Plants that store coatings, cleaners and other thin liquids in 208-litre drums find that the contents settle. They need a portable clamp-on drum mixer that one person can carry from drum to drum. It must stir a closed drum through its bung, and also work on open drums and small tanks.

The stations are wet. They have compressed air at 4 to 6.2 bar but no electrical supply, and nothing electrical may be used there. The hoses end in a 1/8-27 NPT female coupler.

The drum is 572 mm in bore and 850 mm deep below the bung. The bung is 2-11.5 NPT, six turns deep, and centred 63.5 mm from the wall. The chime stands 14 mm above it. Whatever touches the liquid must resist water, detergents and common solvents, and nothing may strike the drum.

The maker is a mixer and pump firm. It has general machining, grinding, sheet, welding and assembly shops. Outside suppliers offer forging, moulding, extrusion, all common kinds of casting, heat treatment, plating and catalogue parts.

| Target | Limit |
|---|---|
| Yearly volume | 1,000 |
| Works cost | about $450 |
| Mass, complete | 7 kg at most |
| Height above the bung | 350 mm at most |
| Shaft power in water, at 5.5 bar | 330 W at least |
| Speed in water | stepless, up to 1,500 rpm at least |
| Air use, as free air | 600 l/min at most |
| Lowest stirring level above the drum's floor | 80 to 230 mm |
| Shaft angle on open vessels | any, from upright to 25° |
| Rim thickness on open vessels | up to 40 mm |
| Highest air pressure | 7 bar |
| Bearing life | 2,000 running hours |
| Noise at 1 m | 85 dB(A) at most |

## Design

**What has to pass through the bung**

A hollow adapter screwed into a 2 in bung leaves a bore of 52.5 mm. A fixed impeller that passes it is about 48 mm across. Power goes with the fifth power of diameter, so at equal speed it takes (48/114)⁵, or 1/76, of what a 114 mm impeller takes. It would have to turn four times as fast. I therefore use two impellers with three hinged blades each. They hang within about 49 mm and swing out to 114 mm when they spin.

For 373 W at 1,725 rpm the torque is 373/181 = 2.1 N·m. I allow 60 N of upward thrust per impeller and 10 N of side force at the lower one.

**An air motor without gears**

A turbine needs a reduction gear, which costs height. A bought vane motor of this power would use up most of the cost aim. I build a vane motor that drives the shaft directly.

The bore is 57 mm, the rotor 49.91 mm, 36 mm long and 3.5 mm off centre, so each vane moves 7 mm.

- **Air per turn:** 7 × 36 × 2π × 28.5, less the vanes, is about 41 cm³.
- **Ideal torque at 5.5 bar:** 41 × 0.55/2π = 3.6 N·m, so 2.1 N·m needs 58 percent efficiency.
- **Air use:** 41 cm³ × 1,725 rpm × 6.5 bar absolute = 460 l/min, before leakage.
- **Stall at 6.2 bar, one vane full out:** 0.62 × 36 × (32² − 25²)/2 = 4.5 N·m.

Body and plates are grey iron. Aluminium would save about a kilogram, but the vanes would wear it. It would also expand more than the steel rotor, and the end gap is only 0.045 mm a side. Two 0.05 mm film gaskets set that gap.

At rest nothing throws the vanes out. A spring behind each vane would work through 7 mm every turn. Instead, a push pin runs through the rotor between opposite vanes, with a short spring at one end. The distance across opposite tips varies by only 0.55 mm, so the spring hardly moves. Grooves in both plates also feed inlet air under the vanes.

A 6002 bearing sits below and a 6000 above. If 6.2 bar pressed on the rotor's whole side, that would be 0.62 × 50 × 36 = 1.1 kN. The upper bearing would carry about half, plus 0.15 kN from the shaft's side force. At 0.7 kN the 6000 lasts (4.6/0.7)³ million turns, or 2,700 hours.

**One mount for rim and bung**

A motor standing directly on the bung would be compact, but open vessels would need a second mount. A clamp alone cannot grip a closed drum: its pad needs 47 mm of depth, and the chime stands 14 mm high. So the mixer has a C-clamp, and a screwed-in adapter offers it a steel plate to grip.

The clamp opens to 45.5 mm. A hand's 10 N·m on the M10 screw gives about 10/(0.2 × 0.01) = 5 kN. I estimate 76 N/mm² in the casting with a dry thread and 116 with an oiled one, against a yield of 165.

The adapter's plate must end up pointing roughly out over the rim or straight in. Within 60° either way is enough, so the fitter turns the tight thread on by a sixth of a turn at most. The 34 mm cup keeps the plate's foot 15.5 mm above the bung even then, over the 14 mm chime. The two legs of a 14 mm rod loop join cup and plate. They are sized for stiffness: the side force, 760 mm below them, bends them to only 14 N/mm². On a firm bung I expect the head to rock at about 2,200 rpm. That speed falls with the square of the rod's diameter, so a thinner rod would bring it down to the running speed.

**Setting the shaft's angle**

A plain hinge gives tilt but no swivel. A ball joint gives both under one nut. The arm ends in a slice of a 64 mm ball, and a slot in it stops the tilt at −6° and 30°. At 25 N·m the M10 nut presses with about 12.5 kN. With friction of 0.15 at 32 mm that holds the tilt with 60 N·m, against 15 from thrust and 9 from side force.

Clamp and arm are aluminium A356-T6. In iron they would add about 1.5 kg and break the 7 kg limit.

**A long, thin shaft**

The shaft is 864 mm of 12.67 mm 316 bar, held in a rigid sleeve by set screws on flats. Its free end has a stiffness of 3EI/L³ = 1.3 N/mm, with L = 830 mm, and carries about 0.3 kg, so it whirls at roughly 600 rpm. A shaft stiff enough to stay below its whirl at 1,725 rpm would be far heavier. This one runs above it. Side force bends it to 42 N/mm² at the coupling.

**Processes for 1,000 a year**

- **Clamp, arm, motor body and plates:** sand cast, then machined. Pressure dies for the two aluminium parts, at some $30,000 each, would weigh on the first years. Sand asks for 1.5° of draft and 2 mm of stock.
- **Hubs, blades and valve body:** investment cast, for their twisted or branched shapes.
- **Rotor, shaft, clamp screw, cap and valve trim:** turned from bar; rotor and shaft are also ground.
- **Adapter:** laser-cut plate and bridge, bent rod and turned pipe, welded and zinc plated.
- **Vanes:** milled from phenolic laminate.

**Bought parts**

Bearings, shims, circlips, lip seal, O-rings, nipples, dowels, screws, stud and nut are catalogue items. So is the muffler, which the noise limit calls for.

**Order of assembly**

1. Weld and plate the adapter. Rivet the blades to their hubs and fix the hubs on the shaft.
2. Dowel and screw the lower plate to the body. Load pins, springs and vanes into the rotor and lower it in.
3. Press on the lower bearing, and pick the shim that centres the rotor. Fit circlip, seal and second circlip.
4. Fit the upper plate, bearing, shim and cap, then valve and muffler.
5. Pass the handle through the clamp screw and press on its second ball. Run the screw into the clamp, crimp the pad on its tip and lock the stud in. Add arm, saddle, nut, motor, coupling and shaft.

**Check against the brief**

| Target | Verdict |
|---|---|
| Cost | not costed; sand castings, the own motor and catalogue bearings serve it, but quotes and shop hours, with the changes below, have to show it before release |
| Mass | to be confirmed; about 6.2 kg by estimate without governor, brace, tilt stop and jaw cover, which may add 0.8 kg at most |
| Height above the bung | to be confirmed; about 280 mm without the governor, which may add 70 mm at most |
| Power, speed | to be tested; designed for 373 W at 1,725 rpm, throttled by a needle valve; stepless speed is missed, as 450 to 750 rpm must be skipped: can the buyer accept that? |
| Air use | to be tested; 460 l/min at 5.5 bar and 510 at 6.2, plus leakage |
| Stirring level | met through the bung, about 105 to 140 mm, whichever way the plate points; with the shaft near upright in an open drum, the lower hub must first be raised 40 mm, as it is only 42 mm above the floor and its hanging blades touch it |
| Shaft angle | met on open vessels; the joint itself tilts from −6° to 30° |
| Rim | met, 45.5 mm against 40 |
| 7 bar | to be tested; the plates' six M6 screws carry 300 N each |
| Bearing life | met by calculation, 2,700 hours against 2,000; vane wear to be tested |
| Noise | to be tested |
| Air only, hose coupler | met; nothing is electrical, and the valve's inlet is a male 1/8-27 NPT end |
| Resistance to the liquid | met by shaft, hubs, blades and pins, all of 316; missed by the adapter, as the wet blades are drawn out through its zinc-plated cup: it must be made of 316 too; missed by the clamp in a full open drum, as its bare aluminium jaw reaches 64 mm below the rim and 208 litres stand only 55 mm below it: the jaw needs a thin cover of 316 |
| Nothing strikes the drum | missed until the tilt stop is worked out: with the plate in, the shaft can lean until the blades reach the wall, and the lower hub may sway up to 25 mm; in an open drum the joint lets the blades reach the near and the far wall, so the stop must work there too |

What stays open:

- The user must pass 450 to 750 rpm, a quarter either side of the rough 600, without dwelling, with the blades submerged, and never let the motor race unloaded: I expect a second whirl near 3,000 rpm. The motor needs a centrifugal governor that leaves 1,725 rpm free but holds it below the head's rocking at 2,200; it has to be worked out, and adds cost and height.
- A soft drum head can bring the head's rocking down to the running speed. The adapter therefore needs a brace to the chime, tested on soft heads.
- With the plate 60° off, the lower blades clear the wall by 35 mm and the upper ones by 22. I expect the lower hub to sway up to 25 mm at starting, so the plate should point as straight as the thread allows.
- The motor's reaction tries to unscrew the adapter. Only the tight taper holds it, with about 30 N·m against 4.5.
- With an oiled screw the clamp's margin is 1.4, so no tool may be used on the handle. Its bar must bend before the clamp yields, at 10 × 165/116 = 14 N·m; the bar's steel and diameter have to be tested.
- Inside the adapter the shaft has room for only 6° to 15° of tilt with the plate out, and −6° to 4° with it in. Plate in, an upright shaft leaves the blades at most 63.5 − 57 = 6.5 mm from the wall, less than the sway. At 4° the lower hub, 892 mm below the ball's centre, moves another 892 × sin 4° = 62 mm that way, so the blades strike the wall. Plate out but 60° off, 15° of tilt puts the lower hub 210 mm from the drum's axis and leaves its blades 286 − 210 − 57 = 19 mm, and swivel can leave less. So a removable stop has to be worked out that holds the shaft in line with the plate, near 8° with it out and −6° with it in. To lift the mixer out, the user must first take out the stop and centre the shaft in the cup.
- In an open drum an upright shaft leaves the blades 125 − 21 − 57 = 47 mm from the wall. At −6° the lower hub moves 892 × sin 6° = 93 mm toward it, so there the user may tilt the shaft only inward from upright. At 30° the blades would reach 125 × cos 30° + 892 × sin 30° + 57 × cos 30° = 604 mm from the ball's centre, but the far wall stands at 21 + 572 = 593. The stop must therefore also keep the shaft between upright and 25° on an open drum, and limit its swivel.

I have yet to put the governor, brace, weaker handle, tilt stop, stainless adapter and jaw cover into the model that follows, and I won't release it until all six are in.

design.py (build123d, millimetres) builds the pieces and their assembly, and ends with product, the parts list, where each made piece names the folder of its shop programs. Its other words: bodies: what moves as one, the first standing still; joins: how the copies of a body hold; joints: a tree, each at 0 in the pose drawn; after: joints that move first; holds_by: the pair that keeps a setting, or hand, or load; loose: taken away before the rest moves; stops: copies that meet at the end of a range; followers: pushed along until they touch; springs: their two ends; order: each copy with the way it comes from, and how far; show: about six seconds of the product at work; stands: false if it is held, hung or bolted down; mounted: what a wall, door or bench holds; comes_out: pulls right out; yearly: how many are made in a year; spec: the ratings, loads, sizes and flows of such a product; turn: leaves its place by turning; drives: what moves each axis; tools: tool points with their payload. Part 1 of 3:

FILE: design.py
"""Clamp-on drum mixer: a vane air motor drives two folding impellers, on a ball-joint C-clamp with a bung adapter."""
from math import asin, atan2, cos, degrees, radians, sin, sqrt, tan

from build123d import *

# ---- Layout. Clamp and adapter sizes count from the ball's centre; motor and shaft heights from the same level, along the shaft
BALL_Z = 908.2                          # the lowest blade just touches z = 0
TILT, TILT_MIN, TILT_MAX = 8, -6, 30    # shaft from the vertical: for the bung, and at the two ends of the slot
TILT_MID = (TILT_MIN + TILT_MAX) / 2
REACH = 125                             # ball centre to shaft
PORT_TURN = 3                           # the motor as turned in its seat
NUT_TURN, NIPPLE_TURN, GLAND_TURN = 15, 30, 40  # the hexagons as tightened
PRESS = 0.03                            # interference of the small pressed-on pieces
DRAFT, STOCK, WAX_STOCK = 1.5, 2, 0.6   # sand castings' draft and machining stock; stock on investment castings
LEAN = tan(radians(DRAFT))
LEAD_IN = 0.3                           # chamfer at the mouth of tapped and reamed holes

# ---- Threads: major diameter, pitch
M6, M10 = (6, 1), (10, 1.5)
NPT_QUARTER = (13.7, 1.411)             # 1/4-18 NPT, over the pipe
PORT_THREAD = (13.55, NPT_QUARTER[1])   # 1/4-18 NPSC (ASME B1.20.1), the straight pipe thread that takes an NPT end with sealant
NPT_EIGHTH = (10.3, 0.941)              # 1/8-27 NPT
NPT_TWO = (60.3, 2.209)                 # 2-11.5 NPT drum bung
NPT_TWO_GAUGE_D, NPT_TWO_LENGTHS = 60, (11.1, 19.2)  # ASME B1.20.1: over the crests at the hand-tight plane; hand-tight and effective length
NPT_TAPER = 1 / 16                      # ASME B1.20.1, on the diameter
CAP_THREAD, STEM_THREAD, GLAND_THREAD = (27, 1), (8, 1), (13, 1)
RELIEF_W, RELIEF_DEPTH = 2, 0.7         # groove in which a fine thread ends
SET_SCREW, HUB_SET_SCREW = (M6[0], 8), (M6[0], 6)  # diameter, length: for motor and coupling, and for the impellers

# ---- Ball joint and arm
BALL_R, RING_W, RING_BORE = 32, 31, 46
SLOT_W = 10.5
SADDLE_TOP, SADDLE_L, SADDLE_W = -12, 38, 25
STUD_TOP, STUD_L = -3, 50
NUT_AF, NUT_H = 16, 8.4                 # self-locking, with the sizes of ISO 4032 M10
ARM_BOSS_D, ARM_BOTTOM, ARM_TOP = 60, 4.5, 19.5
ARM_W, ARM_RISE = 40, 6.5               # width beside the motor's seat, rise toward the ring
GUSSET_T, GUSSET_L, GUSSET_KNEE = 8, 100, (-35, -16)
BOSS_WAIST_R, ARM_SWEEP_R, ARM_EDGE_R, GUSSET_BLEND = 40, 100, 1.5, 3
RING_BLENDS = [((-20, -7, 25), 12), ((-30, -7, 8), 4)]  # where the beam's top and underside run into the ring, and the radius there
SEAT_FACE_D, SEAT_CHAMFER = 96, 0.8     # spot face that clears the motor however it is turned; lead-in for its hub
HUB_SCREW_ANGLES, HUB_SCREW_Z = (135, 225), (ARM_BOTTOM + ARM_TOP) / 2  # set screws for the motor

# ---- C-clamp. A hand's 10 N m gives 4.9 kN dry and 7.5 kN oiled: at most 76 and 116 N/mm2 at the jaw's root and the arch, notches included
SOCKET_D, SOCKET_TOP, SOCKET_RIM, SOCKET_FOOT = 70, -20, 7.5, -48
DISH = [(31, SOCKET_TOP), (21, SOCKET_TOP - 4)]  # r, z: the slope from the rim down to the ball's seat
JAW_FACE, JAW_T, JAW_END, JAW_STOCK = -21, 10, -134, 2.5
JAW_ROOT_R = 10                         # between jaw and ledge
JAW_ROWS = [(-25, 26, 1.5), (-45, 46, 7), (-70, 62, 12), (-100, 59, 9.5), (JAW_END - 1, 46, 3.5)]
LEDGE_TOP, THROAT, LEDGE_END, LEDGE_W, LEDGE_STOCK = -56, -70, 2, 56, 5
WEB_T, RIB_T, RIB_END_T, RIB_CROWN_Z = 38, 26, 17, -64  # web and outer rib at their thickest; both at the screw; where they are thickest
LEG_T = 7.5                             # the leg's flange
LEG_ROWS = [(-25, 25, 32), (-50, 32, 45), (-76, 38.5, 44), (-108, 42, 23)]
RIB_KNEE, ARCH_X, ARCH_R = (57, -78, 20), 34, 30
SCREW_Z, LEG_BOSS_D, LEG_BOSS_FROM, LEG_BOSS_TO = -109, 25, 33.5, 53.5
LIMB_BLEND, BOSS_BLEND, RIB_BLEND, EDGE_R = 5, 3, 2.5, 2
JAW_CUT, BOSS_CUT = 30, SCREW_Z + LEG_BOSS_D / 2 + 1  # how far the cutter goes along the throat, and up the leg
STUD_MOUTH, STUD_HOLE = -31.5, (M10[0], 24, 8.5, 28.5, LEAD_IN)  # thread, its depth, tap drill, its depth
SCREW_HOLE = (M10[0], LEG_BOSS_TO - LEG_BOSS_FROM + 4, 8.5, LEG_BOSS_TO - LEG_BOSS_FROM + 7, LEAD_IN)

# ---- Clamp screw, from its ball tip outward
TIP_D, NECK_D, NECK_END = 7.6, 6, 9.5
SCREW_L, HEAD_D, HEAD_L = 90, 13, 14
PAD_D, PAD_L, PAD_FLOOR, PAD_BORE, PAD_SLEEVE_D = 16, 9, 2, 8, 11
PAD_CONE = 118                          # the ball's seat is a drill's point
PAD_APEX = PAD_FLOOR - (1 / sin(radians(PAD_CONE / 2)) - 1) * TIP_D / 2
PAD_SEAT = PAD_APEX + PAD_BORE / 2 / tan(radians(PAD_CONE / 2))
HANDLE_D, HANDLE_L, HANDLE_END_D, HANDLE_BALL_D = 6, 78, 11, 15
HANDLE_BALL_FACE, HANDLE_END_FACE = 6.8, 4.6
HANDLE_PIN_D, HANDLE_PIN_L = 5, 5
HANDLE_SEAT = (HANDLE_PIN_D, HANDLE_PIN_L + 0.5, 4.8, HANDLE_PIN_L + 1.2)  # reamer, its depth, drill, its depth
HANDLE_HOLE, HANDLE_TURN = 6.2, 18

# ---- Bung adapter. It is screwed tight, and then on by a sixth of a turn at most, until its plate lies within 60 degrees of straight out over the rim or straight in.
# Plate out: the shaft leans by TILT. Plate in: the clamp goes on the other way round, the arm is swivelled half a turn and the shaft leans by TILT_MIN.
# Either way the shaft leans into the drum, and the lower blades clear its wall by 35 or more, the upper ones by 22
PLATE_W, PLATE_H, PLATE_T, PLATE_CORNER = 94, 67, 6, 3
PLATE_BEVEL, PLATE_BEVEL_ANGLE = 5, 30  # the top edge's bevel, across the thickness
PLATE_Z = THROAT - JAW_ROOT_R + sqrt(JAW_ROOT_R ** 2 - (JAW_ROOT_R - PLATE_BEVEL) ** 2) - PLATE_H / 2
ROD_D = 14
ROD_Z, LOOP_R, LOOP_SPLAY = -127, 33, 1
ROD_HOLE = ROD_D + 0.4                  # each leg passes through the plate, with a 3 fillet all round and a second weld behind
CUP_X, CUP_TOP = -157, ROD_Z - 6.5
CUP_H = 34
CUP_BORE, CUP_NOSE_D, CUP_NOSE_L = 52.5, 56, 2
CUP_HAND_TIGHT, CUP_THREAD_L = (length - NPT_TWO[1] for length in NPT_TWO_LENGTHS)  # the first turn is left off, as a drum's flange is only six turns deep
BRIDGE_FROM, BRIDGE_TO, BRIDGE_T, BRIDGE_CORNER, WELD_GAP = 15, 38, 12, 1, 0.1  # from the cup's axis toward the plate
FLARE, BRIDGE_FLARE_H, CUP_FLARE_H = 30, 9, 1.5  # lead-ins for the folded blades: angle from the axis, height above and below
BRIDGE_MOUTH_R, CUP_MOUTH_R = (CUP_BORE / 2 + h * tan(radians(FLARE)) for h in (BRIDGE_FLARE_H, CUP_FLARE_H))
LOOP_LEG = (JAW_FACE + PLATE_T - WELD_GAP - CUP_X + (LOOP_R - ROD_D / 2) * sin(radians(LOOP_SPLAY))) / cos(radians(LOOP_SPLAY))

# ---- Air motor
MOTOR_D, DRIVE_PLATE_T, BODY_H, DEAD_PLATE_T = 86, 14.5, 36, 11
BORE_D, OFFSET, ROTOR_GAP, END_GAP, GASKET_T = 57, 3.5, 0.045, 0.045, 0.05
ROTOR_D = BORE_D - 2 * (OFFSET + ROTOR_GAP)
ROTOR_L = BODY_H + 2 * (GASKET_T - END_GAP)
BODY_Z = ARM_TOP + DRIVE_PLATE_T + GASKET_T
MID_Z = BODY_Z + BODY_H / 2
DEAD_Z = BODY_Z + BODY_H + GASKET_T
HUB_D, HUB_L, HUB_PLAY = 44, 17, 0.05
BOLT_CIRCLE, BOLTS, BOLT_L, BOLT_GRIP = 71, 6, 14, 4.5
BOLT_HOLE, BOLT_BORE = 6.6, 11
RIM_BREAK = 0.4                         # chamfer round the dead plate's counterbores, where a hand rests
BOLT_THREAD = (M6[0], 11.5, 5, 14.5, LEAD_IN)                     # thread, its depth, tap drill, its depth
DOWEL_D, DOWEL_L, DOWEL_FIT, DOWEL_PLAY = 5, 12, 0.01, 0.02       # tight in the body, free in the plates
DOWEL_ANGLES = (270, 150)                                         # round and diamond pin, clear of the ports and crescents
DIAMOND_LAND = 1.2
DOWEL_SEAT = (DOWEL_D + DOWEL_PLAY, 6.5, 4.8, 7.2, LEAD_IN)       # in the plates: reamer, its depth, drill, its depth
DOWEL_HOLE = (DOWEL_D - DOWEL_FIT, *DOWEL_SEAT[1:])               # in the body
GASKET_D, GASKET_BORE, GASKET_DOWEL_HOLE = MOTOR_D - 0.5, BORE_D + 0.5, DOWEL_D + 0.2
PORT_Y, PORT_FACE, PORT_BOSS_D, PORT_BLEND, PORT_DEPTH, PASSAGE_D = 22, 40, 26, 6, 10, 8
PORT_EDGE_R = 5                         # cast round on the bosses' ends
PORT_DRILL = 11.9
PORT_HOLE = (PORT_THREAD[0], PORT_DEPTH + 2.2, PORT_DRILL, PORT_DEPTH + 4.5, LEAD_IN)  # thread, its depth, tap drill, its depth
PASSAGE_L = 28
POCKET_D, POCKET_W = 45, 8
POCKETS = [(-42, 1.5), (85, 4.5)]       # inlet and exhaust crescents in the bore: angle, depth
FEED_AT, FEED_D = (23, -PORT_Y), 4      # drilling from the inlet passage to both plates, and the width of their grooves
GASKET_FEED_HOLE = FEED_D + 0.5
KIDNEY_R, KIDNEY_DEPTH = 13.5, 2        # grooves in both plates over the roots of the vane slots
KIDNEYS = [(-150, -20, FEED_AT), (50, 110, polar(BORE_D / 2 - FEED_D / 2, 95))]  # feed and vent: from and to what angle, and where its branch ends
# The bearings are pressed home on the rotor's shoulders and set against each other: the lower shim, on a circlip, centres the rotor,
# and the upper one, under the cap, takes up the play. Full thrust then moves the rotor 0.015
DRIVE_BEARING, DEAD_BEARING = (15, 20.4, 32, 9), (10, 15.1, 26, 8)  # 6002, 6000: bore, inner ring, outside, width
DRIVE_SHIM, DEAD_SHIM, SHIM_T = (22, 32), (19, 26), 0.5             # DIN 988: bore, outside
SEAT_PLAY, JOURNAL_OVER, SEAT_ROOM = 0.01, 0.005, 0.5               # H7 seats, k5 journals, room between each outer ring and its seat's floor
DRIVE_SEAT_D, DEAD_SEAT_D = DRIVE_BEARING[2] + SEAT_PLAY, DEAD_BEARING[2] + SEAT_PLAY
# The seal is pressed home on a shoulder of its own, in a wider bore, and never touches the bearing's circlip
SEAL_D, SEAL_W, SEAL_OVER = 35, 7, 0.2                            # ISO 6194, for pressure, since air leaks along the shaft
SEAL_SHOULDER, SEAL_ROOM, CLIP_LAND = 14, 0.4, 2.6                # room for a seal 0.2 too wide; iron between the shoulder and the groove above
SEAL_CLIP, BEARING_CLIP = (37, 1.5, 3.4), (33.7, 1.2, 3.2)        # DIN 472, 35 and 32: groove, thickness, width of the back
CLIP_PLAY, CLIP_LUG, CLIP_HOLE, CLIP_GAP = 0.1, 5.4, 2.5, 50      # play in the groove, the lugs, their holes for the pliers and the angle between them
SEAL_CLIP_Z, BEARING_CLIP_Z = SEAL_SHOULDER - SEAL_W - SEAL_ROOM - CLIP_PLAY - SEAL_CLIP[1], SEAL_SHOULDER + CLIP_LAND
CLIP_GROOVES = [(d, thickness + CLIP_PLAY, z - ARM_TOP) for (d, thickness, _), z in ((SEAL_CLIP, SEAL_CLIP_Z), (BEARING_CLIP, BEARING_CLIP_Z))]  # diameter, width, lower flank in the plate
DRIVE_BEARING_Z, DEAD_BEARING_Z = BEARING_CLIP_Z + BEARING_CLIP[1] + SHIM_T, 79
DRIVE_NECK_D, DEAD_NECK_D, NECK_PLAY = 17.5, 12.5, 0.3
UNDERCUT_W, UNDERCUT_DEPTH, CENTRE_HOLE = 2, 0.25, (4, 3.46)  # for grinding the rotor
TOP_BOSS_D, TOP_BOSS_H, TOP_BOSS_TAPER = 40, 15, 2.5
CAP_D, CAP_CROWN_D, CAP_H = 30, 25, 8.5
CAP_Z = DEAD_Z + DEAD_PLATE_T + TOP_BOSS_H
SPANNER_CIRCLE, SPANNER_HOLE, CAP_RECESS = 14, (3, 3), (19, 2)
CAP_SEAL, CAP_SEAL_SEAT = (25, 1.5), (28, 2.4)  # O-ring in the thread's relief: bore, cord; its counterbore: diameter, depth
CAP_NOSE = CAP_Z - DEAD_BEARING_Z - DEAD_BEARING[3] - SHIM_T
VANES, VANE_T, VANE_H, VANE_TIP_R, VANE_NOTCH = 4, 3.9, 15.5, 6, 6
VANE_L = BODY_H - 0.1                   # leaves 0.2 between the plates, of which the laminate's swelling takes half
VANE_CUT = (4, 8)                       # depth and length of the angled cuts
VANE_SLOT_W, VANE_SLOT_FLOOR, VANE_PHASE = 4, 9, 65
SPRING_D, SPRING_WIRE, SPRING_FREE, SPRING_COILS = 3.2, 0.35, 8.5, 5
PUSH_HOLE, PUSH_PLAY, PUSH_AT, NOTCH_R = 3.5, 0.03, 4.5, 1.3        # the push pins' reamed holes, above and below the middle
PUSH_L, PUSH_SPIGOT = 32, (2.3, 3)      # so long that the spring on its spigot never enters the hole

# ---- Air fittings; valve heights count from its outlet
NIPPLE_AF, NIPPLE_NECK, NIPPLE_L = 18, 2.5, 25
EXHAUST_NIPPLE_L, MUFFLER_D, MUFFLER_L = 38, 38, 23
MUFFLER_AF, MUFFLER_NECK, MUFFLER_WALL, MUFFLER_ROOM = 21, 7, 2, (11.5, 20)
VENTS, VENT_D, VENT_CIRCLE, FELT_T, SCREEN_T = 8, 4, 23, 4, 0.4
VALVE_W, VALVE_BOTTOM, VALVE_SHOULDER, VALVE_TOP = 17, -8.5, 13, 28
SPIGOT_FOOT = VALVE_W / 2 + 0.7          # where the turning of outlet and tail ends
VALVE_X = PORT_FACE + NIPPLE_L + NIPPLE_NECK + SPIGOT_FOOT
AIRWAY_D, SEAT_D, SEAT_Z, STEM_THREAD_END = 5.3, 5, 4, 10
INLET_Z, TAIL_THREAD_L = 7, 7           # the tail is a 1/8 NPT end for the hose's coupler
INLET_END = 3.2                         # the inlet drill stops in the chamber's wall; its point passes 1.5 over the seat's edge
OUTLET_END, TAIL_END = -SPIGOT_FOOT - NIPPLE_NECK - PORT_DEPTH, SPIGOT_FOOT + NIPPLE_NECK + TAIL_THREAD_L
STEM_D, STEM_THREAD_L, NEEDLE_ANGLE, NEEDLE_L, VALVE_LIFT = 6, 8.5, 20, 2.5, 5
PACKING_D, PACKING_DEPTH, PACKING_CORD, WASHER_T = 9.4, 3.6, 2, 1
STEM_HOLE, WASHER_D = STEM_D + 0.2, PACKING_D - 0.1
GLAND_AF, GLAND_H, GLAND_TOP_T, GLAND_SPIGOT = 16, 13, 3, 13
KNOB_D, KNOB_H, KNOB_Z, KNOB_SEAT, KNOB_LEAD_IN = 13, 8, 33.5, (5, 6), 0.2

# ---- Coupling, shaft and impellers. The shaft whirls at 500 to 600 rpm and runs above that, with its blades submerged
SHAFT_D, SHAFT_L, SHAFT_PLAY, SHAFT_CHAMFER, FLAT_DEPTH = 12.7, 864, 0.03, 0.5, 1
COUPLING_D, COUPLING_L, COUPLING_Z = 30, 63, -30.5
COUPLING_SCREWS = (-25.5, -11.5, 11.5, 25.5)
SHAFT_END = COUPLING_Z - SHAFT_L
FLAT_X, FLAT_TURN = SHAFT_D / 2 - FLAT_DEPTH, 180  # the rotor's flat, from its first slot
ROTOR_FLAT_L = COUPLING_L / 2 - 1.5
FLAT_FROM, FLAT_L = 6, 24               # on the mixing shaft
SHAFT_TURN = PORT_TURN + VANE_PHASE + FLAT_TURN
COLLAR_D, COLLAR_BELOW, COLLAR_BOSS = 19, 7, (10, 12.5)
COLLAR_EDGE_R, WAX_BLEND = 1.5, 0.8
COLLAR_TOPS, COLLAR_SCREW_DOWN = (27, 19), 7.5  # upper and lower hub, above their pins; the set screw, below the top
BLADES, IMPELLER_D = 3, 114
PIN_R, PIN_D, PIN_TAIL_D = 15, 4, 3
PIN_HEAD, PIN_SET_HEAD, PIN_LIFT = (6, 1.5), (4.5, 1.2), 0.3  # diameter, height; the head stands off its cheek, so that riveting can't close the fork
FORK_W, FORK_GAP, FORK_R, FORK_HOLES = 12, 5.6, 5, (PIN_D + 0.1, PIN_TAIL_D + 0.1)
PIN_SHOULDER = -(FORK_W + FORK_GAP) / 2
EYE_W, EYE_R, EYE_HOLE = 5, 4.5, PIN_D + 0.3
HEEL_STOP, HEEL_FLAT = 3.5, (-1.5, 4.5)  # height of the heel's stop face; the ends of its top, to which a ramp leads
BLADE_T, BLADE_ROOT, SHANK_H, SHANK_END = 2, COLLAR_BELOW + 1, 7, 26
# Each blade's section (chord, camber, pitch, how far it trails the eye), and its plan about the pin, from the leading shoulder round to the trailing one
WIDE_BLADE = (27, 2.5, 34, 3), [(15, -12), (24, -12), (42, -7, 3), (45, 15), (14, 15)]
NARROW_BLADE = (26, 3, 22, 0), [(17, -10.5, 8), (43, -5.5), (40, 2.5, 2), (12, 7.5, 4)]
HANGS = [8, 31, 4, 18, 24, 21]
IMPELLERS = [(-508, 25), (-892, 224)]   # height of the pins, turn

UP = (Align.CENTER, Align.CENTER, Align.MIN)
DOWN = (Align.CENTER, Align.CENTER, Align.MAX)


def outline(points, plane=Plane.XZ):
    """A face through (u, v) or (u, v, corner radius); on XZ it is a half section to revolve about Z."""
    face = Face(Wire.make_polygon([p[:2] for p in points]))
    for u, v, r in (p for p in points if len(p) == 3):
        face = face.fillet_2d(r, [face.vertices().sort_by_distance((u, v, 0))[0]])
    return plane * (face if face.normal_at().Z > 0 else -face)


def tapered(face, height, angle):
    """The face drawn up along its normal, with draft on its sides."""
    return Solid.extrude_taper(face, face.normal_at() * height, angle)


def creases(half):
    """The edges of half a casting that are still sharp, but for those on its parting, y = 0."""
    beside = {}
    for face in half.faces():
        for edge in face.edges():
            beside.setdefault(edge, []).append(face.normal_at(edge @ 0.5))
    return ShapeList(edge for edge, normals in beside.items() if abs((edge @ 0.5).Y) > 0.01 and normals[0].get_angle(normals[-1]) > 8)


def blind_hole(d, depth, core=None, core_depth=None, lead_in=0):
    """A drilled hole down from z = 0 with its point; with core, a thread or reamed length of d and the drilled hole below it."""
    r, end = (core or d) / 2, core_depth or depth
    mouth = [(d / 2 + lead_in, 0)] if lead_in else []
    steps = [(d / 2, -depth), (r, -depth)] if core else []
    return Solid.revolve(outline([(0, 0), *mouth, (d / 2, -lead_in), *steps, (r, -end), (0, -end - 0.6 * r)]), 360, Axis.Z)


def pipe_end(tip, size=NPT_QUARTER, length=PORT_DEPTH):
    """The (r, z) corners of a male NPT end, from its tip upward."""
    r, chamfer = size[0] / 2, round(0.7 * size[1], 1)
    small = r - NPT_TAPER / 2 * (length - chamfer)
    return [(small - chamfer, tip), (small, tip + chamfer), (r, tip + length), (r, tip + length + NIPPLE_NECK)]


def hexagon(af, low, high, crown=0):
    """A length of hexagon with its corners turned off at both ends; crown widens the upper chamfer."""
    land, corner = af / 2 - 0.2, af / sqrt(3)
    with BuildPart(mode=Mode.PRIVATE) as bar:
        with BuildSketch(Plane.XY.offset(low)):
            RegularPolygon(corner, 6)
        extrude(amount=high - low)
        revolve(outline([(0, low), (land, low), (land + 2, low + 1.2), (land + 2, high - 0.6 * (2 + crown)), (land - crown, high), (0, high)]), Axis.Z, mode=Mode.INTERSECT)
    return bar.part


def vane_tip(angle):
    """How far from the shaft the tip of a vane stands when it touches the offset bore."""
    along, across = polar(OFFSET, angle)
    return -along + sqrt((BORE_D / 2 - VANE_TIP_R) ** 2 - across ** 2) + VANE_TIP_R


LOOP_END = Vector(polar(LOOP_R, 90 + LOOP_SPLAY)) + polar(LOOP_LEG, LOOP_SPLAY)
ROD_PLACES = [(side * LOOP_END.Y, ROD_Z - PLATE_Z) for side in (1, -1)]
VANE_ANGLES = [VANE_PHASE + k * 360 / VANES for k in range(VANES)]
NOTCH_FLOORS = [vane_tip(a) - VANE_H + VANE_NOTCH for a in VANE_ANGLES]
SPRING_L = NOTCH_FLOORS[0] + NOTCH_FLOORS[2] - PUSH_L
KIDNEY_PATHS = [([polar(KIDNEY_R, a) for a in (start, (start + end) / 2, end)], [polar(KIDNEY_R, degrees(atan2(y, x))), (x, y)]) for start, end, (x, y) in KIDNEYS]
BOLT_PLACES = [Vector(polar(BOLT_CIRCLE / 2, k * 360 / BOLTS)) - (OFFSET, 0) for k in range(BOLTS)]
DOWEL_PLACES = [Vector(polar(BOLT_CIRCLE / 2, angle)) - (OFFSET, 0) for angle in DOWEL_ANGLES]
DIAMOND_TURN = sum(DOWEL_ANGLES) / 2    # its lands lie across the line to the round pin
POCKET_PLACES = [polar((BORE_D - POCKET_D) / 2 + depth, angle) for angle, depth in POCKETS]
HUB_SCREWS = [Pos(-REACH, 0, HUB_SCREW_Z) * Rot(0, 0, angle) * Rot(0, 90, 0) for angle in HUB_SCREW_ANGLES]
SLOT_L = 2 * BALL_R * sin(radians(TILT_MAX - TILT_MID) + asin(M10[0] / 2 / BALL_R))
STEM_SHOULDER = VALVE_TOP - PACKING_DEPTH - VALVE_LIFT
STEM_TIP, STEM_THREAD_START, STEM_TOP = SEAT_Z - NEEDLE_L, STEM_SHOULDER - STEM_THREAD_L, KNOB_Z + KNOB_SEAT[1] - 1
DRIVE_SHOULDER, DEAD_SHOULDER = DRIVE_BEARING_Z + DRIVE_BEARING[3] + SEAT_ROOM - ARM_TOP, DEAD_BEARING_Z - SEAT_ROOM - DEAD_Z  # the seats' floors, in the plates
DEAD_MOUTH = CAP_Z - CAP_NOSE - DEAD_Z
ROTOR_ENDS = (COUPLING_Z - MID_Z, DEAD_BEARING_Z + DEAD_BEARING[3] + 0.5 - MID_Z)
ROTOR_SHOULDERS = (DRIVE_BEARING_Z + DRIVE_BEARING[3] - MID_Z, DEAD_BEARING_Z - MID_Z)
ROTOR_STEP = ROTOR_ENDS[0] + COUPLING_L / 2 + 0.5
UNDERCUTS = [(SHAFT_D, ROTOR_STEP, -1), (DRIVE_BEARING[0], ROTOR_SHOULDERS[0], -1), (DRIVE_NECK_D, -ROTOR_L / 2, -1),
             (DEAD_NECK_D, ROTOR_L / 2, 1), (DEAD_BEARING[0], ROTOR_SHOULDERS[1], 1)]  # diameter, its shoulder, the side it lies on


# ================================================================ Mount

def limb_section(z, back, front, width, crown=0):
    """Across the jaw or the leg, with draft toward -y; the back may be crowned."""
    half, lean = width / 2, width / 2 * LEAN
    with BuildSketch(Plane.XY.offset(z), mode=Mode.PRIVATE) as section:
        with BuildLine():
            edge = ThreePointArc((back, -half), (back - crown, 0), (back, half)) if crown else Line((back + lean, -half), (back - lean, half))
            Polyline(edge @ 1, (front + lean, half), (front - lean, -half), edge @ 0)
        make_face()
        fillet(section.vertices(), 2.5)
    return section.sketch


def half_rib(side_view, thickness, edge_r=EDGE_R, within=None):
    """A rib from the parting toward -y, with draft and a rounded edge; within is a solid that thins it."""
    rib = tapered(outline(side_view), thickness / 2, 2 * DRAFT)
    if within:
        rib = (rib & within).solid()
    return rib.fillet(edge_r, min(rib.faces(), key=lambda face: face.normal_at().Y).edges())


def cheek(thickness):
    """The crowned side of a rib that is thickest over the throat, where it is bent most, and thins toward the screw."""
    rise = (thickness - RIB_END_T) / 2
    r = ((RIB_CROWN_Z - SCREW_Z) ** 2 + rise ** 2) / (2 * rise)
    return Solid.make_cylinder(r, 2 * SOCKET_D, Plane((-SOCKET_D, r - thickness / 2, RIB_CROWN_Z), x_dir=(0, 1, 0), z_dir=(1, 0, 0)))


def clamp_casting():
    """Parted on y = 0: socket bowl, fixed jaw with a ledge that rests on the drum's rim, ribbed screw leg."""
    rim, rim_foot, top = SOCKET_D / 2, SOCKET_TOP - SOCKET_RIM, SOCKET_TOP + STOCK + 0.5
    boss, in_jaw, in_leg = LEG_BOSS_D / 2, JAW_FACE - JAW_T / 2, [(x, z) for z, x, _ in LEG_ROWS]
    with BuildPart() as casting:
        # Socket bowl
        with BuildSketch(Plane.YZ):
            with BuildLine():
                under = SagittaArc((rim - 1, rim_foot - 3), (4, SOCKET_FOOT), 2)
                lip = Spline((rim, rim_foot), under @ 0, tangents=[(0, -1), under % 0])
                Polyline(under @ 1, (0, SOCKET_FOOT), (0, top), (rim, top), lip @ 0)
            make_face()
        revolve()
        # Fixed jaw, screw leg and its boss
        loft([limb_section(z, JAW_FACE - JAW_T, JAW_FACE + JAW_STOCK, width, crown) for z, width, crown in JAW_ROWS])
        fillet(casting.edges(Select.NEW), LIMB_BLEND)
        loft([limb_section(z, x - LEG_T / 2, x + LEG_T / 2, width) for z, x, width in LEG_ROWS])
        fillet(casting.edges(Select.NEW), LIMB_BLEND)
        near, far = LEG_BOSS_FROM - STOCK, LEG_BOSS_TO + STOCK
        revolve(outline([(near, 0), (near + 0.5, boss, BOSS_BLEND), (far - 0.5, boss, BOSS_BLEND), (far, 0)], Plane.XY.offset(SCREW_Z)), Axis((0, 0, SCREW_Z), (1, 0, 0)))
        fillet(casting.edges(Select.NEW), BOSS_BLEND)
        # One half, with draft on the jaw's end
        split(bisect_by=Plane.XZ)
        split(bisect_by=Plane((0, 0, JAW_END), z_dir=(0, LEAN, 1)))
        fillet(creases(casting.part), EDGE_R)
        # Web over the throat and down to the boss, outer rib, ledge
        add(half_rib([(in_jaw, rim_foot - 2), *in_leg, (ARCH_X, SCREW_Z), (ARCH_X, THROAT + 0.5, ARCH_R), (in_jaw, THROAT + 0.5)], 1.5 * WEB_T, within=cheek(WEB_T)))
        fillet(creases(casting.part), RIB_BLEND)
        add(half_rib([*in_leg[::-1], RIB_KNEE, (LEG_BOSS_TO - 0.5, SCREW_Z)], 1.5 * WEB_T, within=cheek(RIB_T)))
        fillet(creases(casting.part), RIB_BLEND)
        add(half_rib([(in_jaw, LEDGE_TOP), (LEDGE_END + 1, LEDGE_TOP, 3.5), (LEDGE_END + 1, THROAT - LEDGE_STOCK, 3.5), (in_jaw, THROAT - LEDGE_STOCK)], LEDGE_W, 1))
        fillet(creases(casting.part), EDGE_R)
        split(bisect_by=Plane.XY.offset(rim_foot), keep=Keep.BOTTOM)
        scale(by=(1, -1, 1), about=(0, 0, 0), mode=Mode.ADD)  # the other half
        # Rim, with draft on its top
        revolve(outline([(0, rim_foot), (rim, rim_foot), (rim, top, 4.5), (0, top)]), Axis.Z)
        for side in (1, -1):
            split(bisect_by=Plane((0, 0, top - 0.1), z_dir=(0, side * LEAN, -1)))
    return casting.part


def make_clamp():
    """Sand-cast C-clamp with the ball's socket on top."""
    with BuildPart() as clamp:
        add(clamp_casting())
        # Rim, dish and ball seat; the stud's hole
        revolve(outline([(0, 0), (SOCKET_D, 0), (SOCKET_D, SOCKET_TOP), *DISH, (0, DISH[1][1])]), Axis.Z, mode=Mode.SUBTRACT)
        Sphere(BALL_R, mode=Mode.SUBTRACT)
        with Locations((0, 0, STUD_MOUTH)):
            add(blind_hole(*STUD_HOLE), mode=Mode.SUBTRACT)
        # Jaw and ledge are milled, and so are the ends of the screw's boss
        extrude(outline([(JAW_FACE, THROAT, JAW_ROOT_R), (JAW_FACE + JAW_CUT, THROAT), (JAW_FACE + JAW_CUT, JAW_END - 1), (JAW_FACE, JAW_END - 1)]), amount=SOCKET_D / 2, both=True, mode=Mode.SUBTRACT)
        with Locations((LEG_BOSS_FROM - 5, 0, BOSS_CUT), (LEG_BOSS_TO + 5, 0, BOSS_CUT)):
            Box(10, SOCKET_D, 2 * LEG_BOSS_D, align=DOWN, mode=Mode.SUBTRACT)
        with Locations(Pos(LEG_BOSS_TO, 0, SCREW_Z) * Rot(0, 90, 0)):
            add(blind_hole(*SCREW_HOLE), mode=Mode.SUBTRACT)
    return clamp.part


def arm_casting():
    """Parted on y = 0: a slice of a ball at one end, the boss for the motor at the other, a gusset between."""
    left, flush, in_ring, bottom, top = -REACH - ARM_BOSS_D, -BALL_R - 12, -6, ARM_BOTTOM - 0.5, ARM_TOP + 1
    bore = RING_BORE / 2 - STOCK
    with BuildPart() as casting:
        with BuildSketch() as plan:
            Polygon((0, RING_W / 2), (flush, RING_W / 2), (10 - REACH, ARM_W / 2), (10 - REACH, -ARM_W / 2), (flush, -RING_W / 2), (0, -RING_W / 2), align=None)
            with Locations((-REACH, 0)):
                Circle(ARM_BOSS_D / 2)
            fillet(plan.vertices().filter_by_position(Axis.X, -REACH, in_ring), BOSS_WAIST_R)
        extrude(amount=BALL_R)
        side_view = [(left, bottom), (ARM_BOSS_D / 2 - REACH, bottom, ARM_SWEEP_R), (in_ring, bottom + ARM_RISE - 1), (in_ring, ARM_TOP + ARM_RISE),
                     (SEAT_FACE_D / 2 - REACH, top, ARM_SWEEP_R), (left, top)]
        add(tapered(outline(side_view), ARM_BOSS_D, DRAFT), mode=Mode.INTERSECT)
        with BuildSketch(Plane.YZ):
            Circle(BALL_R)
            Rectangle(RING_W / 2, BALL_R, align=Align.MAX, mode=Mode.INTERSECT)
        revolve(axis=Axis.Y)
        for junction, radius in RING_BLENDS:
            fillet(creases(casting.part).sort_by_distance(junction)[0], radius)
        fillet(creases(casting.part), ARM_EDGE_R)
        add(half_rib([(-GUSSET_L, ARM_BOTTOM + 3), (*GUSSET_KNEE, 5), (in_ring, GUSSET_KNEE[1]), (in_ring, ARM_TOP - 3), (-GUSSET_L, ARM_TOP - 3)], GUSSET_T))
        fillet(creases(casting.part), GUSSET_BLEND)
        Cone(bore - RING_W * LEAN, bore, RING_W, rotation=(90, 0, 0), mode=Mode.SUBTRACT)
        mirror(about=Plane.XZ)
    return casting.part


def make_arm():
    """Sand-cast arm that tilts in the clamp's socket and carries the motor."""
    with BuildPart() as arm:
        add(arm_casting())
        # The motor's seat, with two set screws
        with Locations((-REACH, 0, ARM_TOP)):
            Cylinder(SEAT_FACE_D / 2, ARM_RISE, align=UP, mode=Mode.SUBTRACT)
            CounterSinkHole(HUB_D / 2, HUB_D / 2 + SEAT_CHAMFER, counter_sink_angle=90)
        with Locations(*HUB_SCREWS):
            Cylinder(M6[0] / 2, ARM_BOSS_D / 2 + 1, align=UP, mode=Mode.SUBTRACT)
        Cylinder(RING_BORE / 2, 2 * RING_W, rotation=(90, 0, 0), mode=Mode.SUBTRACT)
        # The stud's slot, whose ends limit the tilt
        with BuildSketch(Plane.XY.rotated((0, -TILT_MID, 0))):
            SlotOverall(SLOT_L, SLOT_W)
        extrude(amount=-BALL_R - 1, mode=Mode.SUBTRACT)
    return arm.part


def make_saddle():
    """Half-moon washer that lies in the ring under the nut."""
    with BuildPart() as saddle:
        with BuildSketch(Plane.XZ):
            Circle(RING_BORE / 2)
            with Locations((0, SADDLE_TOP)):
                Rectangle(SADDLE_L, RING_BORE, align=(Align.CENTER, Align.MAX), mode=Mode.INTERSECT)
        extrude(amount=SADDLE_W / 2, both=True)
        Hole(SLOT_W / 2)
    return saddle.part


def make_clamp_screw():
    """M10 screw with a ball tip for the pad and a cross hole for the handle."""
    r, head, thread = TIP_D / 2, SCREW_L - HEAD_L, M10[0] / 2
    with BuildPart() as screw:
        revolve(outline([(0, r), (NECK_D / 2, r), (NECK_D / 2, NECK_END), (thread - 1, NECK_END), (thread, NECK_END + 1), (thread, head),
                         (HEAD_D / 2, head + 1.5), (HEAD_D / 2, SCREW_L, 3), (0, SCREW_L)]), Axis.Z)
        with Locations((0, 0, r)):
            Sphere(r)
        with Locations((0, 0, SCREW_L - HEAD_L / 2)):
            Cylinder(HANDLE_HOLE / 2, HEAD_D + 2, rotation=(0, 90, 0), mode=Mode.SUBTRACT)
    return screw.part


def make_swivel_pad():
    """Cup on the screw's ball tip, drawn with its lip crimped in."""
    bore, sleeve, mouth = PAD_BORE / 2, PAD_SLEEVE_D / 2, NECK_D / 2 + 0.25
    with BuildPart() as pad:
        revolve(outline([(0, 0), (PAD_D / 2, 0, 0.5), (PAD_D / 2, 2), (sleeve, 4.5, 2), (sleeve, PAD_L), (mouth, PAD_L), (mouth, PAD_L - 0.9), (bore, PAD_L - 2.2), (bore, PAD_SEAT), (0, PAD_APEX)]), Axis.Z)
    return pad.part


def make_handle():
    """Sliding bar with a pin for a ball at each end; z = 0 is the middle of the upper ball."""
    pin, top, foot = (HANDLE_PIN_D + PRESS) / 2, -HANDLE_BALL_FACE, HANDLE_END_FACE - HANDLE_L
    tip, middle = top + HANDLE_PIN_L, (top + foot) / 2
    with BuildPart() as handle:
        revolve(outline([(0, tip), (pin - 0.3, tip), (pin, tip - 0.7), (pin, top), (HANDLE_D / 2, top), (HANDLE_D / 2, middle), (0, middle)]), Axis.Z)
        mirror(about=Plane.XY.offset(middle))
    return handle.part


def make_ball(d, face):
    with BuildPart() as ball:
        Sphere(d / 2)
        split(bisect_by=Plane.XY.offset(-face))
        with Locations(Pos(0, 0, -face) * Rot(180, 0, 0)):
            add(blind_hole(*HANDLE_SEAT), mode=Mode.SUBTRACT)
            Cone(0, HANDLE_PIN_D / 2 + 0.25, HANDLE_PIN_D / 2 + 0.25, align=DOWN, mode=Mode.SUBTRACT)
    return ball.part


def make_handle_ball():
    return make_ball(HANDLE_BALL_D, HANDLE_BALL_FACE)


def make_handle_end():
    return make_ball(HANDLE_END_D, HANDLE_END_FACE)


# ================================================================ Bung adapter

def make_adapter_plate():
    """Stands in for the drum's rim between the clamp's jaws."""
    with BuildPart() as plate:
        with BuildSketch():
            RectangleRounded(PLATE_W, PLATE_H, PLATE_CORNER)
            with Locations(*ROD_PLACES):
                Circle(ROD_HOLE / 2, mode=Mode.SUBTRACT)
        extrude(amount=PLATE_T)
        # A bevel clears the radius at the jaw's root
        split(bisect_by=Plane((0, PLATE_H / 2, PLATE_BEVEL), z_dir=(0, *polar(1, 90 + PLATE_BEVEL_ANGLE))))
    return plate.part


def make_adapter_loop():
    """U of round bar about the cup's axis; its legs spread a little toward the plate."""
    x, y = polar(LOOP_R, 90 + LOOP_SPLAY)
    end_x, end_y, _ = LOOP_END
    with BuildPart() as loop:
        with BuildLine() as path:
            leg = Line((end_x, end_y), (x, y))
            ThreePointArc((x, y), (-LOOP_R, 0), (x, -y))
            Line((x, -y), (end_x, -end_y))
        with BuildSketch(Plane(leg @ 0, z_dir=leg % 0)):
            Circle(ROD_D / 2)
        sweep(path=path.line)
    return loop.part


def make_cup_bridge():
    """Plate between the loop's legs that carries the open side of the cup; its hollow edge follows the cup's bore, and flares to fold the blades as they go in."""
    inside = (LOOP_R - ROD_D / 2 - WELD_GAP) / cos(radians(LOOP_SPLAY))
    near, far = (inside + x * tan(radians(LOOP_SPLAY)) for x in (BRIDGE_FROM, BRIDGE_TO))
    with BuildPart() as bridge:
        with BuildSketch() as plan:
            Polygon((BRIDGE_FROM, -near), (BRIDGE_TO, -far), (BRIDGE_TO, far), (BRIDGE_FROM, near), align=None)
            Circle(CUP_BORE / 2, mode=Mode.SUBTRACT)
            fillet(plan.vertices().filter_by(lambda corner: abs(corner.Y) > 1), BRIDGE_CORNER)
        extrude(amount=BRIDGE_T)
        with Locations((0, 0, BRIDGE_T)):
            CounterSinkHole(CUP_BORE / 2 - 1, BRIDGE_MOUTH_R, counter_sink_angle=2 * FLARE)
    return bridge.part


def cup_crest(length):
    """The diameter of the thread's cone at that length from the cup's nose."""
    return NPT_TWO_GAUGE_D + NPT_TAPER * (length - CUP_HAND_TIGHT)


def make_bung_cup():
    """Short piece of 2 in pipe with a tapered 2-11.5 NPT thread for the drum's bung; z = 0 is its top."""
    bore, out = CUP_BORE / 2, NPT_TWO[0] / 2
    small, taper_l = cup_crest(CUP_NOSE_L) / 2, (NPT_TWO[0] - cup_crest(0)) / NPT_TAPER
    with BuildPart() as cup:
        revolve(outline([(bore, 0), (out, 0), (out, taper_l - CUP_H), (small, CUP_NOSE_L - CUP_H), (CUP_NOSE_D / 2, -CUP_H),
                         (CUP_MOUTH_R, -CUP_H), (bore, CUP_FLARE_H - CUP_H)]), Axis.Z)
    return cup.part


# ================================================================ Air motor

def motor_body_casting():
    """Parted at mid height, through the port bosses; the bore leaves its own sand."""
    half, r, bore, pad = BODY_H / 2 + STOCK, (MOTOR_D + BODY_H * LEAN) / 2, BORE_D / 2 - STOCK, PORT_FACE + STOCK
    lean = half * LEAN
    with BuildPart() as casting:
        with Locations((-OFFSET, 0)):
            Cone(r + lean, r - lean, 2 * half, rotation=(0, 0, 180))
        with Locations((0, PORT_Y), (0, -PORT_Y)):
            Cylinder(PORT_BOSS_D / 2, pad + 8, rotation=(0, 90, 0), align=UP)
        fillet(casting.edges(Select.NEW), PORT_BLEND)
        split(bisect_by=Plane((pad, 0, 0), z_dir=(-1, 0, -LEAN)))
        fillet(casting.faces().filter_by(GeomType.PLANE).sort_by(Axis.X)[-2:].edges(), PORT_EDGE_R)
        with Locations((-OFFSET, 0)):
            Cone(bore - 2 * lean, bore, 2 * half, mode=Mode.SUBTRACT)
        split(bisect_by=Plane.XY)
        mirror(about=Plane.XY)
    return casting.part


def make_motor_body():
    """Iron ring about the offset bore, with the inlet boss at -y and the exhaust at +y; the origin is on the shaft, at mid height."""
    with BuildPart() as body:
        add(motor_body_casting())
        with Locations((PORT_FACE, 0)):
            Box(2 * MOTOR_D, 2 * MOTOR_D, BODY_H, align=(Align.MAX, Align.CENTER, Align.CENTER), mode=Mode.INTERSECT)
        with Locations((-OFFSET, 0)):
            Hole(BORE_D / 2)
            with Locations(*POCKET_PLACES):
                Cylinder(POCKET_D / 2, POCKET_W, mode=Mode.SUBTRACT)
        with Locations(*[Pos(PORT_FACE, y) * Rot(0, 90, 0) for y in (PORT_Y, -PORT_Y)]):
            add(blind_hole(*PORT_HOLE), mode=Mode.SUBTRACT)
            add(blind_hole(PASSAGE_D, PASSAGE_L), mode=Mode.SUBTRACT)
        # Screw and dowel holes in both faces
        for z, flip in ((BODY_H / 2, 0), (-BODY_H / 2, 180)):
            for places, hole in ((BOLT_PLACES, BOLT_THREAD), (DOWEL_PLACES, DOWEL_HOLE)):
                with Locations((0, 0, z)), Locations(*places), Locations(Rot(flip, 0, 0)):
                    add(blind_hole(*hole), mode=Mode.SUBTRACT)
        # Inlet air goes up and down to the plates' grooves
        with Locations(FEED_AT):
            Hole(FEED_D / 2)
    return body.part


def kidney_grooves(level):
    """In a plate's inner face: one groove leads inlet air under the vanes while they move out, the other vents them as they go back"""
    with BuildSketch(Plane.XY.offset(level), mode=Mode.PRIVATE) as grooves:
        for arc, (start, end) in KIDNEY_PATHS:
            SlotArc(Edge.make_three_point_arc(*arc), FEED_D)
            SlotCenterPoint((Vector(start) + end) / 2, end, FEED_D)
    return grooves.sketch


def drive_plate_casting():
    """Parted at its inner face; the hub is cast hollow."""
    r, top, hub, hollow, end = MOTOR_D / 2, DRIVE_PLATE_T + STOCK, HUB_D / 2 + STOCK, DRIVE_SEAT_D / 2 - STOCK, -HUB_L - STOCK
    middle = Plane.XZ.shift_origin((-OFFSET, 0, 0))
    with BuildPart() as casting:
        revolve(outline([(0, top), (r + STOCK * LEAN, top), (r - top * LEAN, -STOCK, 6), (0, -STOCK)], middle), Axis(middle.origin, (0, 0, 1)))
        revolve(outline([(0, 0), (hub + 6, 0), (hub + 6, -STOCK), (hub + HUB_L * LEAN, -STOCK, 3), (hub, end, 1.5), (hollow, end, 1.5), (hollow - 1, -STOCK, 4), (0, -STOCK)]), Axis.Z)
    return casting.part


def make_drive_plate():
    """Lower end plate; its hub holds bearing and seal and sits in the arm. z = 0 is the face that rests on the arm."""
    seat, hub, neck = DRIVE_SEAT_D / 2, (HUB_D - HUB_PLAY) / 2, (DRIVE_NECK_D + NECK_PLAY) / 2
    seal, shoulder = (SEAL_D + SEAT_PLAY) / 2, SEAL_SHOULDER - ARM_TOP
    with BuildPart() as plate:
        add(drive_plate_casting())
        # Turned: both faces, the hub, the seal's bore and shoulder, the seat for the 6002 bearing, a recess that clears the inner ring
        revolve(outline([(MOTOR_D, DRIVE_PLATE_T), (MOTOR_D, 0), (hub, 0, 0.5), (hub, 1 - HUB_L), (hub - 1, -HUB_L), (seal + 0.4, -HUB_L), (seal, 1 - HUB_L),
                         (seal, shoulder), (seat + LEAD_IN, shoulder), (seat, shoulder + LEAD_IN), (seat, DRIVE_SHOULDER),
                         (seat - 2.5, DRIVE_SHOULDER), (seat - 2.5, DRIVE_SHOULDER + 1), (neck, DRIVE_SHOULDER + 1), (neck, DRIVE_PLATE_T)]), Axis.Z, mode=Mode.INTERSECT)
        # Grooves for the circlips: one holds the seal in against the air, one carries the bearing
        for d, width, z in CLIP_GROOVES:
            with Locations((0, 0, z)):
                Cylinder(d / 2, width, align=UP, mode=Mode.SUBTRACT)
        extrude(kidney_grooves(DRIVE_PLATE_T), KIDNEY_DEPTH, dir=(0, 0, -1), mode=Mode.SUBTRACT)
        with Locations(Rot(180, 0, 0)), Locations(*BOLT_PLACES):
            CounterBoreHole(BOLT_HOLE / 2, BOLT_BORE / 2, DRIVE_PLATE_T - BOLT_GRIP)
        with Locations((0, 0, DRIVE_PLATE_T)), Locations(*DOWEL_PLACES):
            add(blind_hole(*DOWEL_SEAT), mode=Mode.SUBTRACT)
    return plate.part


def dead_plate_casting():
    """Parted at its inner face."""
    r, boss, top = MOTOR_D / 2, TOP_BOSS_D / 2, DEAD_PLATE_T + TOP_BOSS_H + STOCK
    middle = Plane.XZ.shift_origin((-OFFSET, 0, 0))
    with BuildPart() as casting:
        revolve(outline([(0, -STOCK), (r + STOCK * LEAN, -STOCK), (r - DEAD_PLATE_T * LEAN, DEAD_PLATE_T, 4.5), (0, DEAD_PLATE_T)], middle), Axis(middle.origin, (0, 0, 1)))
        revolve(outline([(0, 1), (boss + 4, 1), (boss + 4, DEAD_PLATE_T), (boss, DEAD_PLATE_T, 3), (boss - TOP_BOSS_TAPER, top, 6.5), (0, top)]), Axis.Z)
    return casting.part

def make_dead_plate():
    """Upper end plate with the bearing boss; z = 0 is its ground face."""
    top, seat, neck = DEAD_PLATE_T + TOP_BOSS_H, DEAD_SEAT_D / 2, (DEAD_NECK_D + NECK_PLAY) / 2
    thread, ring, ring_floor = CAP_THREAD[0] / 2, CAP_SEAL_SEAT[0] / 2, top - CAP_SEAL_SEAT[1]
    with BuildPart() as plate:
        add(dead_plate_casting())
        # Turned: both faces, a recess that clears the inner ring, the seat for the 6000 bearing, the cap's thread with its relief, the O-ring's counterbore
        revolve(outline([(MOTOR_D, 0), (neck, 0), (neck, DEAD_SHOULDER - 1), (seat - 1.5, DEAD_SHOULDER - 1), (seat - 1.5, DEAD_SHOULDER), (seat, DEAD_SHOULDER),
                         (seat, DEAD_MOUTH), (thread + 0.15, DEAD_MOUTH), (thread + 0.15, DEAD_MOUTH + RELIEF_W), (thread, DEAD_MOUTH + RELIEF_W),
                         (thread, ring_floor - LEAD_IN), (ring, ring_floor), (ring, top - 0.5), (ring + 0.2, top), (MOTOR_D, top)]), Axis.Z, mode=Mode.INTERSECT)
        extrude(kidney_grooves(0), KIDNEY_DEPTH, dir=(0, 0, 1), mode=Mode.SUBTRACT)
        with Locations((0, 0, DEAD_PLATE_T)), Locations(*BOLT_PLACES):
            CounterBoreHole(BOLT_HOLE / 2, BOLT_BORE / 2, DEAD_PLATE_T - BOLT_GRIP)
        chamfer(plate.edges(Select.NEW).filter_by_position(Axis.Z, DEAD_PLATE_T - 1, top), RIM_BREAK)
        with Locations(*DOWEL_PLACES), Locations(Rot(180, 0, 0)):
            add(blind_hole(*DOWEL_SEAT), mode=Mode.SUBTRACT)
    return plate.part


def make_plate_gasket():
    """Polyester shim that seals a body face and sets the rotor's end gap"""
    with BuildPart() as gasket:
        with BuildSketch():
            with Locations((-OFFSET, 0)):
                Circle(GASKET_D / 2)
                Circle(GASKET_BORE / 2, mode=Mode.SUBTRACT)
            with Locations(*BOLT_PLACES):
                Circle(BOLT_HOLE / 2, mode=Mode.SUBTRACT)
            with Locations(*DOWEL_PLACES):
                Circle(GASKET_DOWEL_HOLE / 2, mode=Mode.SUBTRACT)
            with Locations(FEED_AT):
                Circle(GASKET_FEED_HOLE / 2, mode=Mode.SUBTRACT)
        extrude(amount=GASKET_T)
    return gasket.part


def rotor_outline(stock=0):
    """The rotor's (r, z) corners from the drive end upward, with stock on all that is ground."""
    (end, top), (low, high), half = ROTOR_ENDS, ROTOR_SHOULDERS, ROTOR_L / 2 + stock
    out, drive, dead, r = (d / 2 + stock for d in (SHAFT_D - SHAFT_PLAY, DRIVE_BEARING[0] + JOURNAL_OVER, DEAD_BEARING[0] + JOURNAL_OVER, ROTOR_D))
    return [(out - 0.5, end), (out, end + 0.5), (out, ROTOR_STEP), (drive - 0.6, ROTOR_STEP), (drive, ROTOR_STEP + 1.5), (drive, low), (DRIVE_NECK_D / 2, low), (DRIVE_NECK_D / 2, -half),
            (r, -half), (r, half), (DEAD_NECK_D / 2, half), (DEAD_NECK_D / 2, high), (dead, high), (dead, top - 0.8), (dead - 0.4 - stock, top)]


def make_rotor():
    """Rotor in one piece with its shaft; z = 0 is the middle of the vane slots"""
    (end, top), (centre_d, centre_depth) = ROTOR_ENDS, CENTRE_HOLE
    with BuildPart() as rotor:
        revolve(outline([(0, end + centre_depth), (centre_d / 2, end), *rotor_outline(), (centre_d / 2, top), (0, top - centre_depth)]), Axis.Z)
        # Undercuts for the grinding wheel
        with BuildSketch(Plane.XZ), Locations(*[(d / 2, z + side * UNDERCUT_W / 2) for d, z, side in UNDERCUTS]):
            Rectangle(2 * UNDERCUT_DEPTH, UNDERCUT_W)
        revolve(mode=Mode.SUBTRACT)
        with PolarLocations(VANE_SLOT_FLOOR, VANES):
            Box(ROTOR_D / 2, VANE_SLOT_W, ROTOR_L, align=(Align.MIN, Align.CENTER, Align.CENTER), mode=Mode.SUBTRACT)
        # A push pin runs through from each vane to the one opposite
        with Locations(Pos(0, 0, PUSH_AT) * Rot(0, 90, 0), Pos(0, 0, -PUSH_AT) * Rot(90, 0, 0)):
            Cylinder(PUSH_HOLE / 2, 2 * VANE_SLOT_FLOOR, mode=Mode.SUBTRACT)
        # Flat for the coupling's set screws
        with Locations(Rot(0, 0, FLAT_TURN) * Pos(FLAT_X, 0, end)):
            Box(2, SHAFT_D, ROTOR_FLAT_L, align=(Align.MIN, Align.CENTER, Align.MIN), mode=Mode.SUBTRACT)
    return rotor.part


def make_vane():
    """Laminate vane: tip at x = 0, angled cuts that let the plates' grooves feed air under it, two notches for push pin or spring"""
    half, (deep, long) = VANE_L / 2, VANE_CUT
    with BuildPart() as vane:
        extrude(outline([(0, -half), (0, half), (deep - VANE_H, half), (-VANE_H, half - long), (-VANE_H, long - half), (deep - VANE_H, -half)]), amount=VANE_T / 2, both=True)
        with BuildSketch(), Locations((-VANE_H, 0)):
            SlotOverall(2 * VANE_H, 2 * VANE_TIP_R)
        extrude(amount=half, both=True, mode=Mode.INTERSECT)
        with BuildSketch(Plane.XZ), Locations((-VANE_H, PUSH_AT), (-VANE_H, -PUSH_AT)):
            RectangleRounded(2 * VANE_NOTCH, PUSH_HOLE + 2 * NOTCH_R, NOTCH_R)
        extrude(amount=VANE_T, both=True, mode=Mode.SUBTRACT)
    return vane.part


def make_end_cap():
    """Screws down on the dead plate's boss; its nose takes the impellers' thrust from the bearing's outer ring; two holes take a pin spanner."""
    r, thread, nose, relief = CAP_D / 2, CAP_THREAD[0] / 2, DEAD_BEARING[2] / 2 - 0.2, CAP_THREAD[0] / 2 - RELIEF_DEPTH
    with BuildPart() as cap:
        revolve(outline([(0, CAP_H), (CAP_CROWN_D / 2, CAP_H, 3.5), (r, 0), (relief, 0), (relief, -RELIEF_W), (thread, -RELIEF_W), (thread, 2.5 - CAP_NOSE), (nose, 1.3 - CAP_NOSE),
                         (nose, -CAP_NOSE), (0, -CAP_NOSE)]), Axis.Z)
        with Locations((0, 0, -CAP_NOSE)):
            Cylinder(CAP_RECESS[0] / 2, CAP_RECESS[1], align=UP, mode=Mode.SUBTRACT)
        with Locations((0, 0, CAP_H)), PolarLocations(SPANNER_CIRCLE / 2, 2):
            add(blind_hole(*SPANNER_HOLE), mode=Mode.SUBTRACT)
    return cap.part


def make_ring(bore, outside, height):
    with BuildPart() as ring:
        Cylinder(outside / 2, height, align=UP)
        Hole(bore / 2)
    return ring.part


def make_push_pin():
    """Slides through the rotor: its foot, at z = 0, bears on one vane, and the spring on its spigot on the vane opposite"""
    spigot_d, spigot_l = PUSH_SPIGOT
    with BuildPart() as pin:
        Cylinder((PUSH_HOLE - PUSH_PLAY) / 2, PUSH_L, align=UP)
        Cylinder(spigot_d / 2, PUSH_L + spigot_l, align=UP)
        chamfer(pin.edges().sort_by(Axis.Z)[-1], LEAD_IN)
    return pin.part


def make_vane_spring():
    """Coil spring, fitted shorter than SPRING_FREE"""
    return make_ring(SPRING_D - 2 * SPRING_WIRE, SPRING_D, SPRING_L)
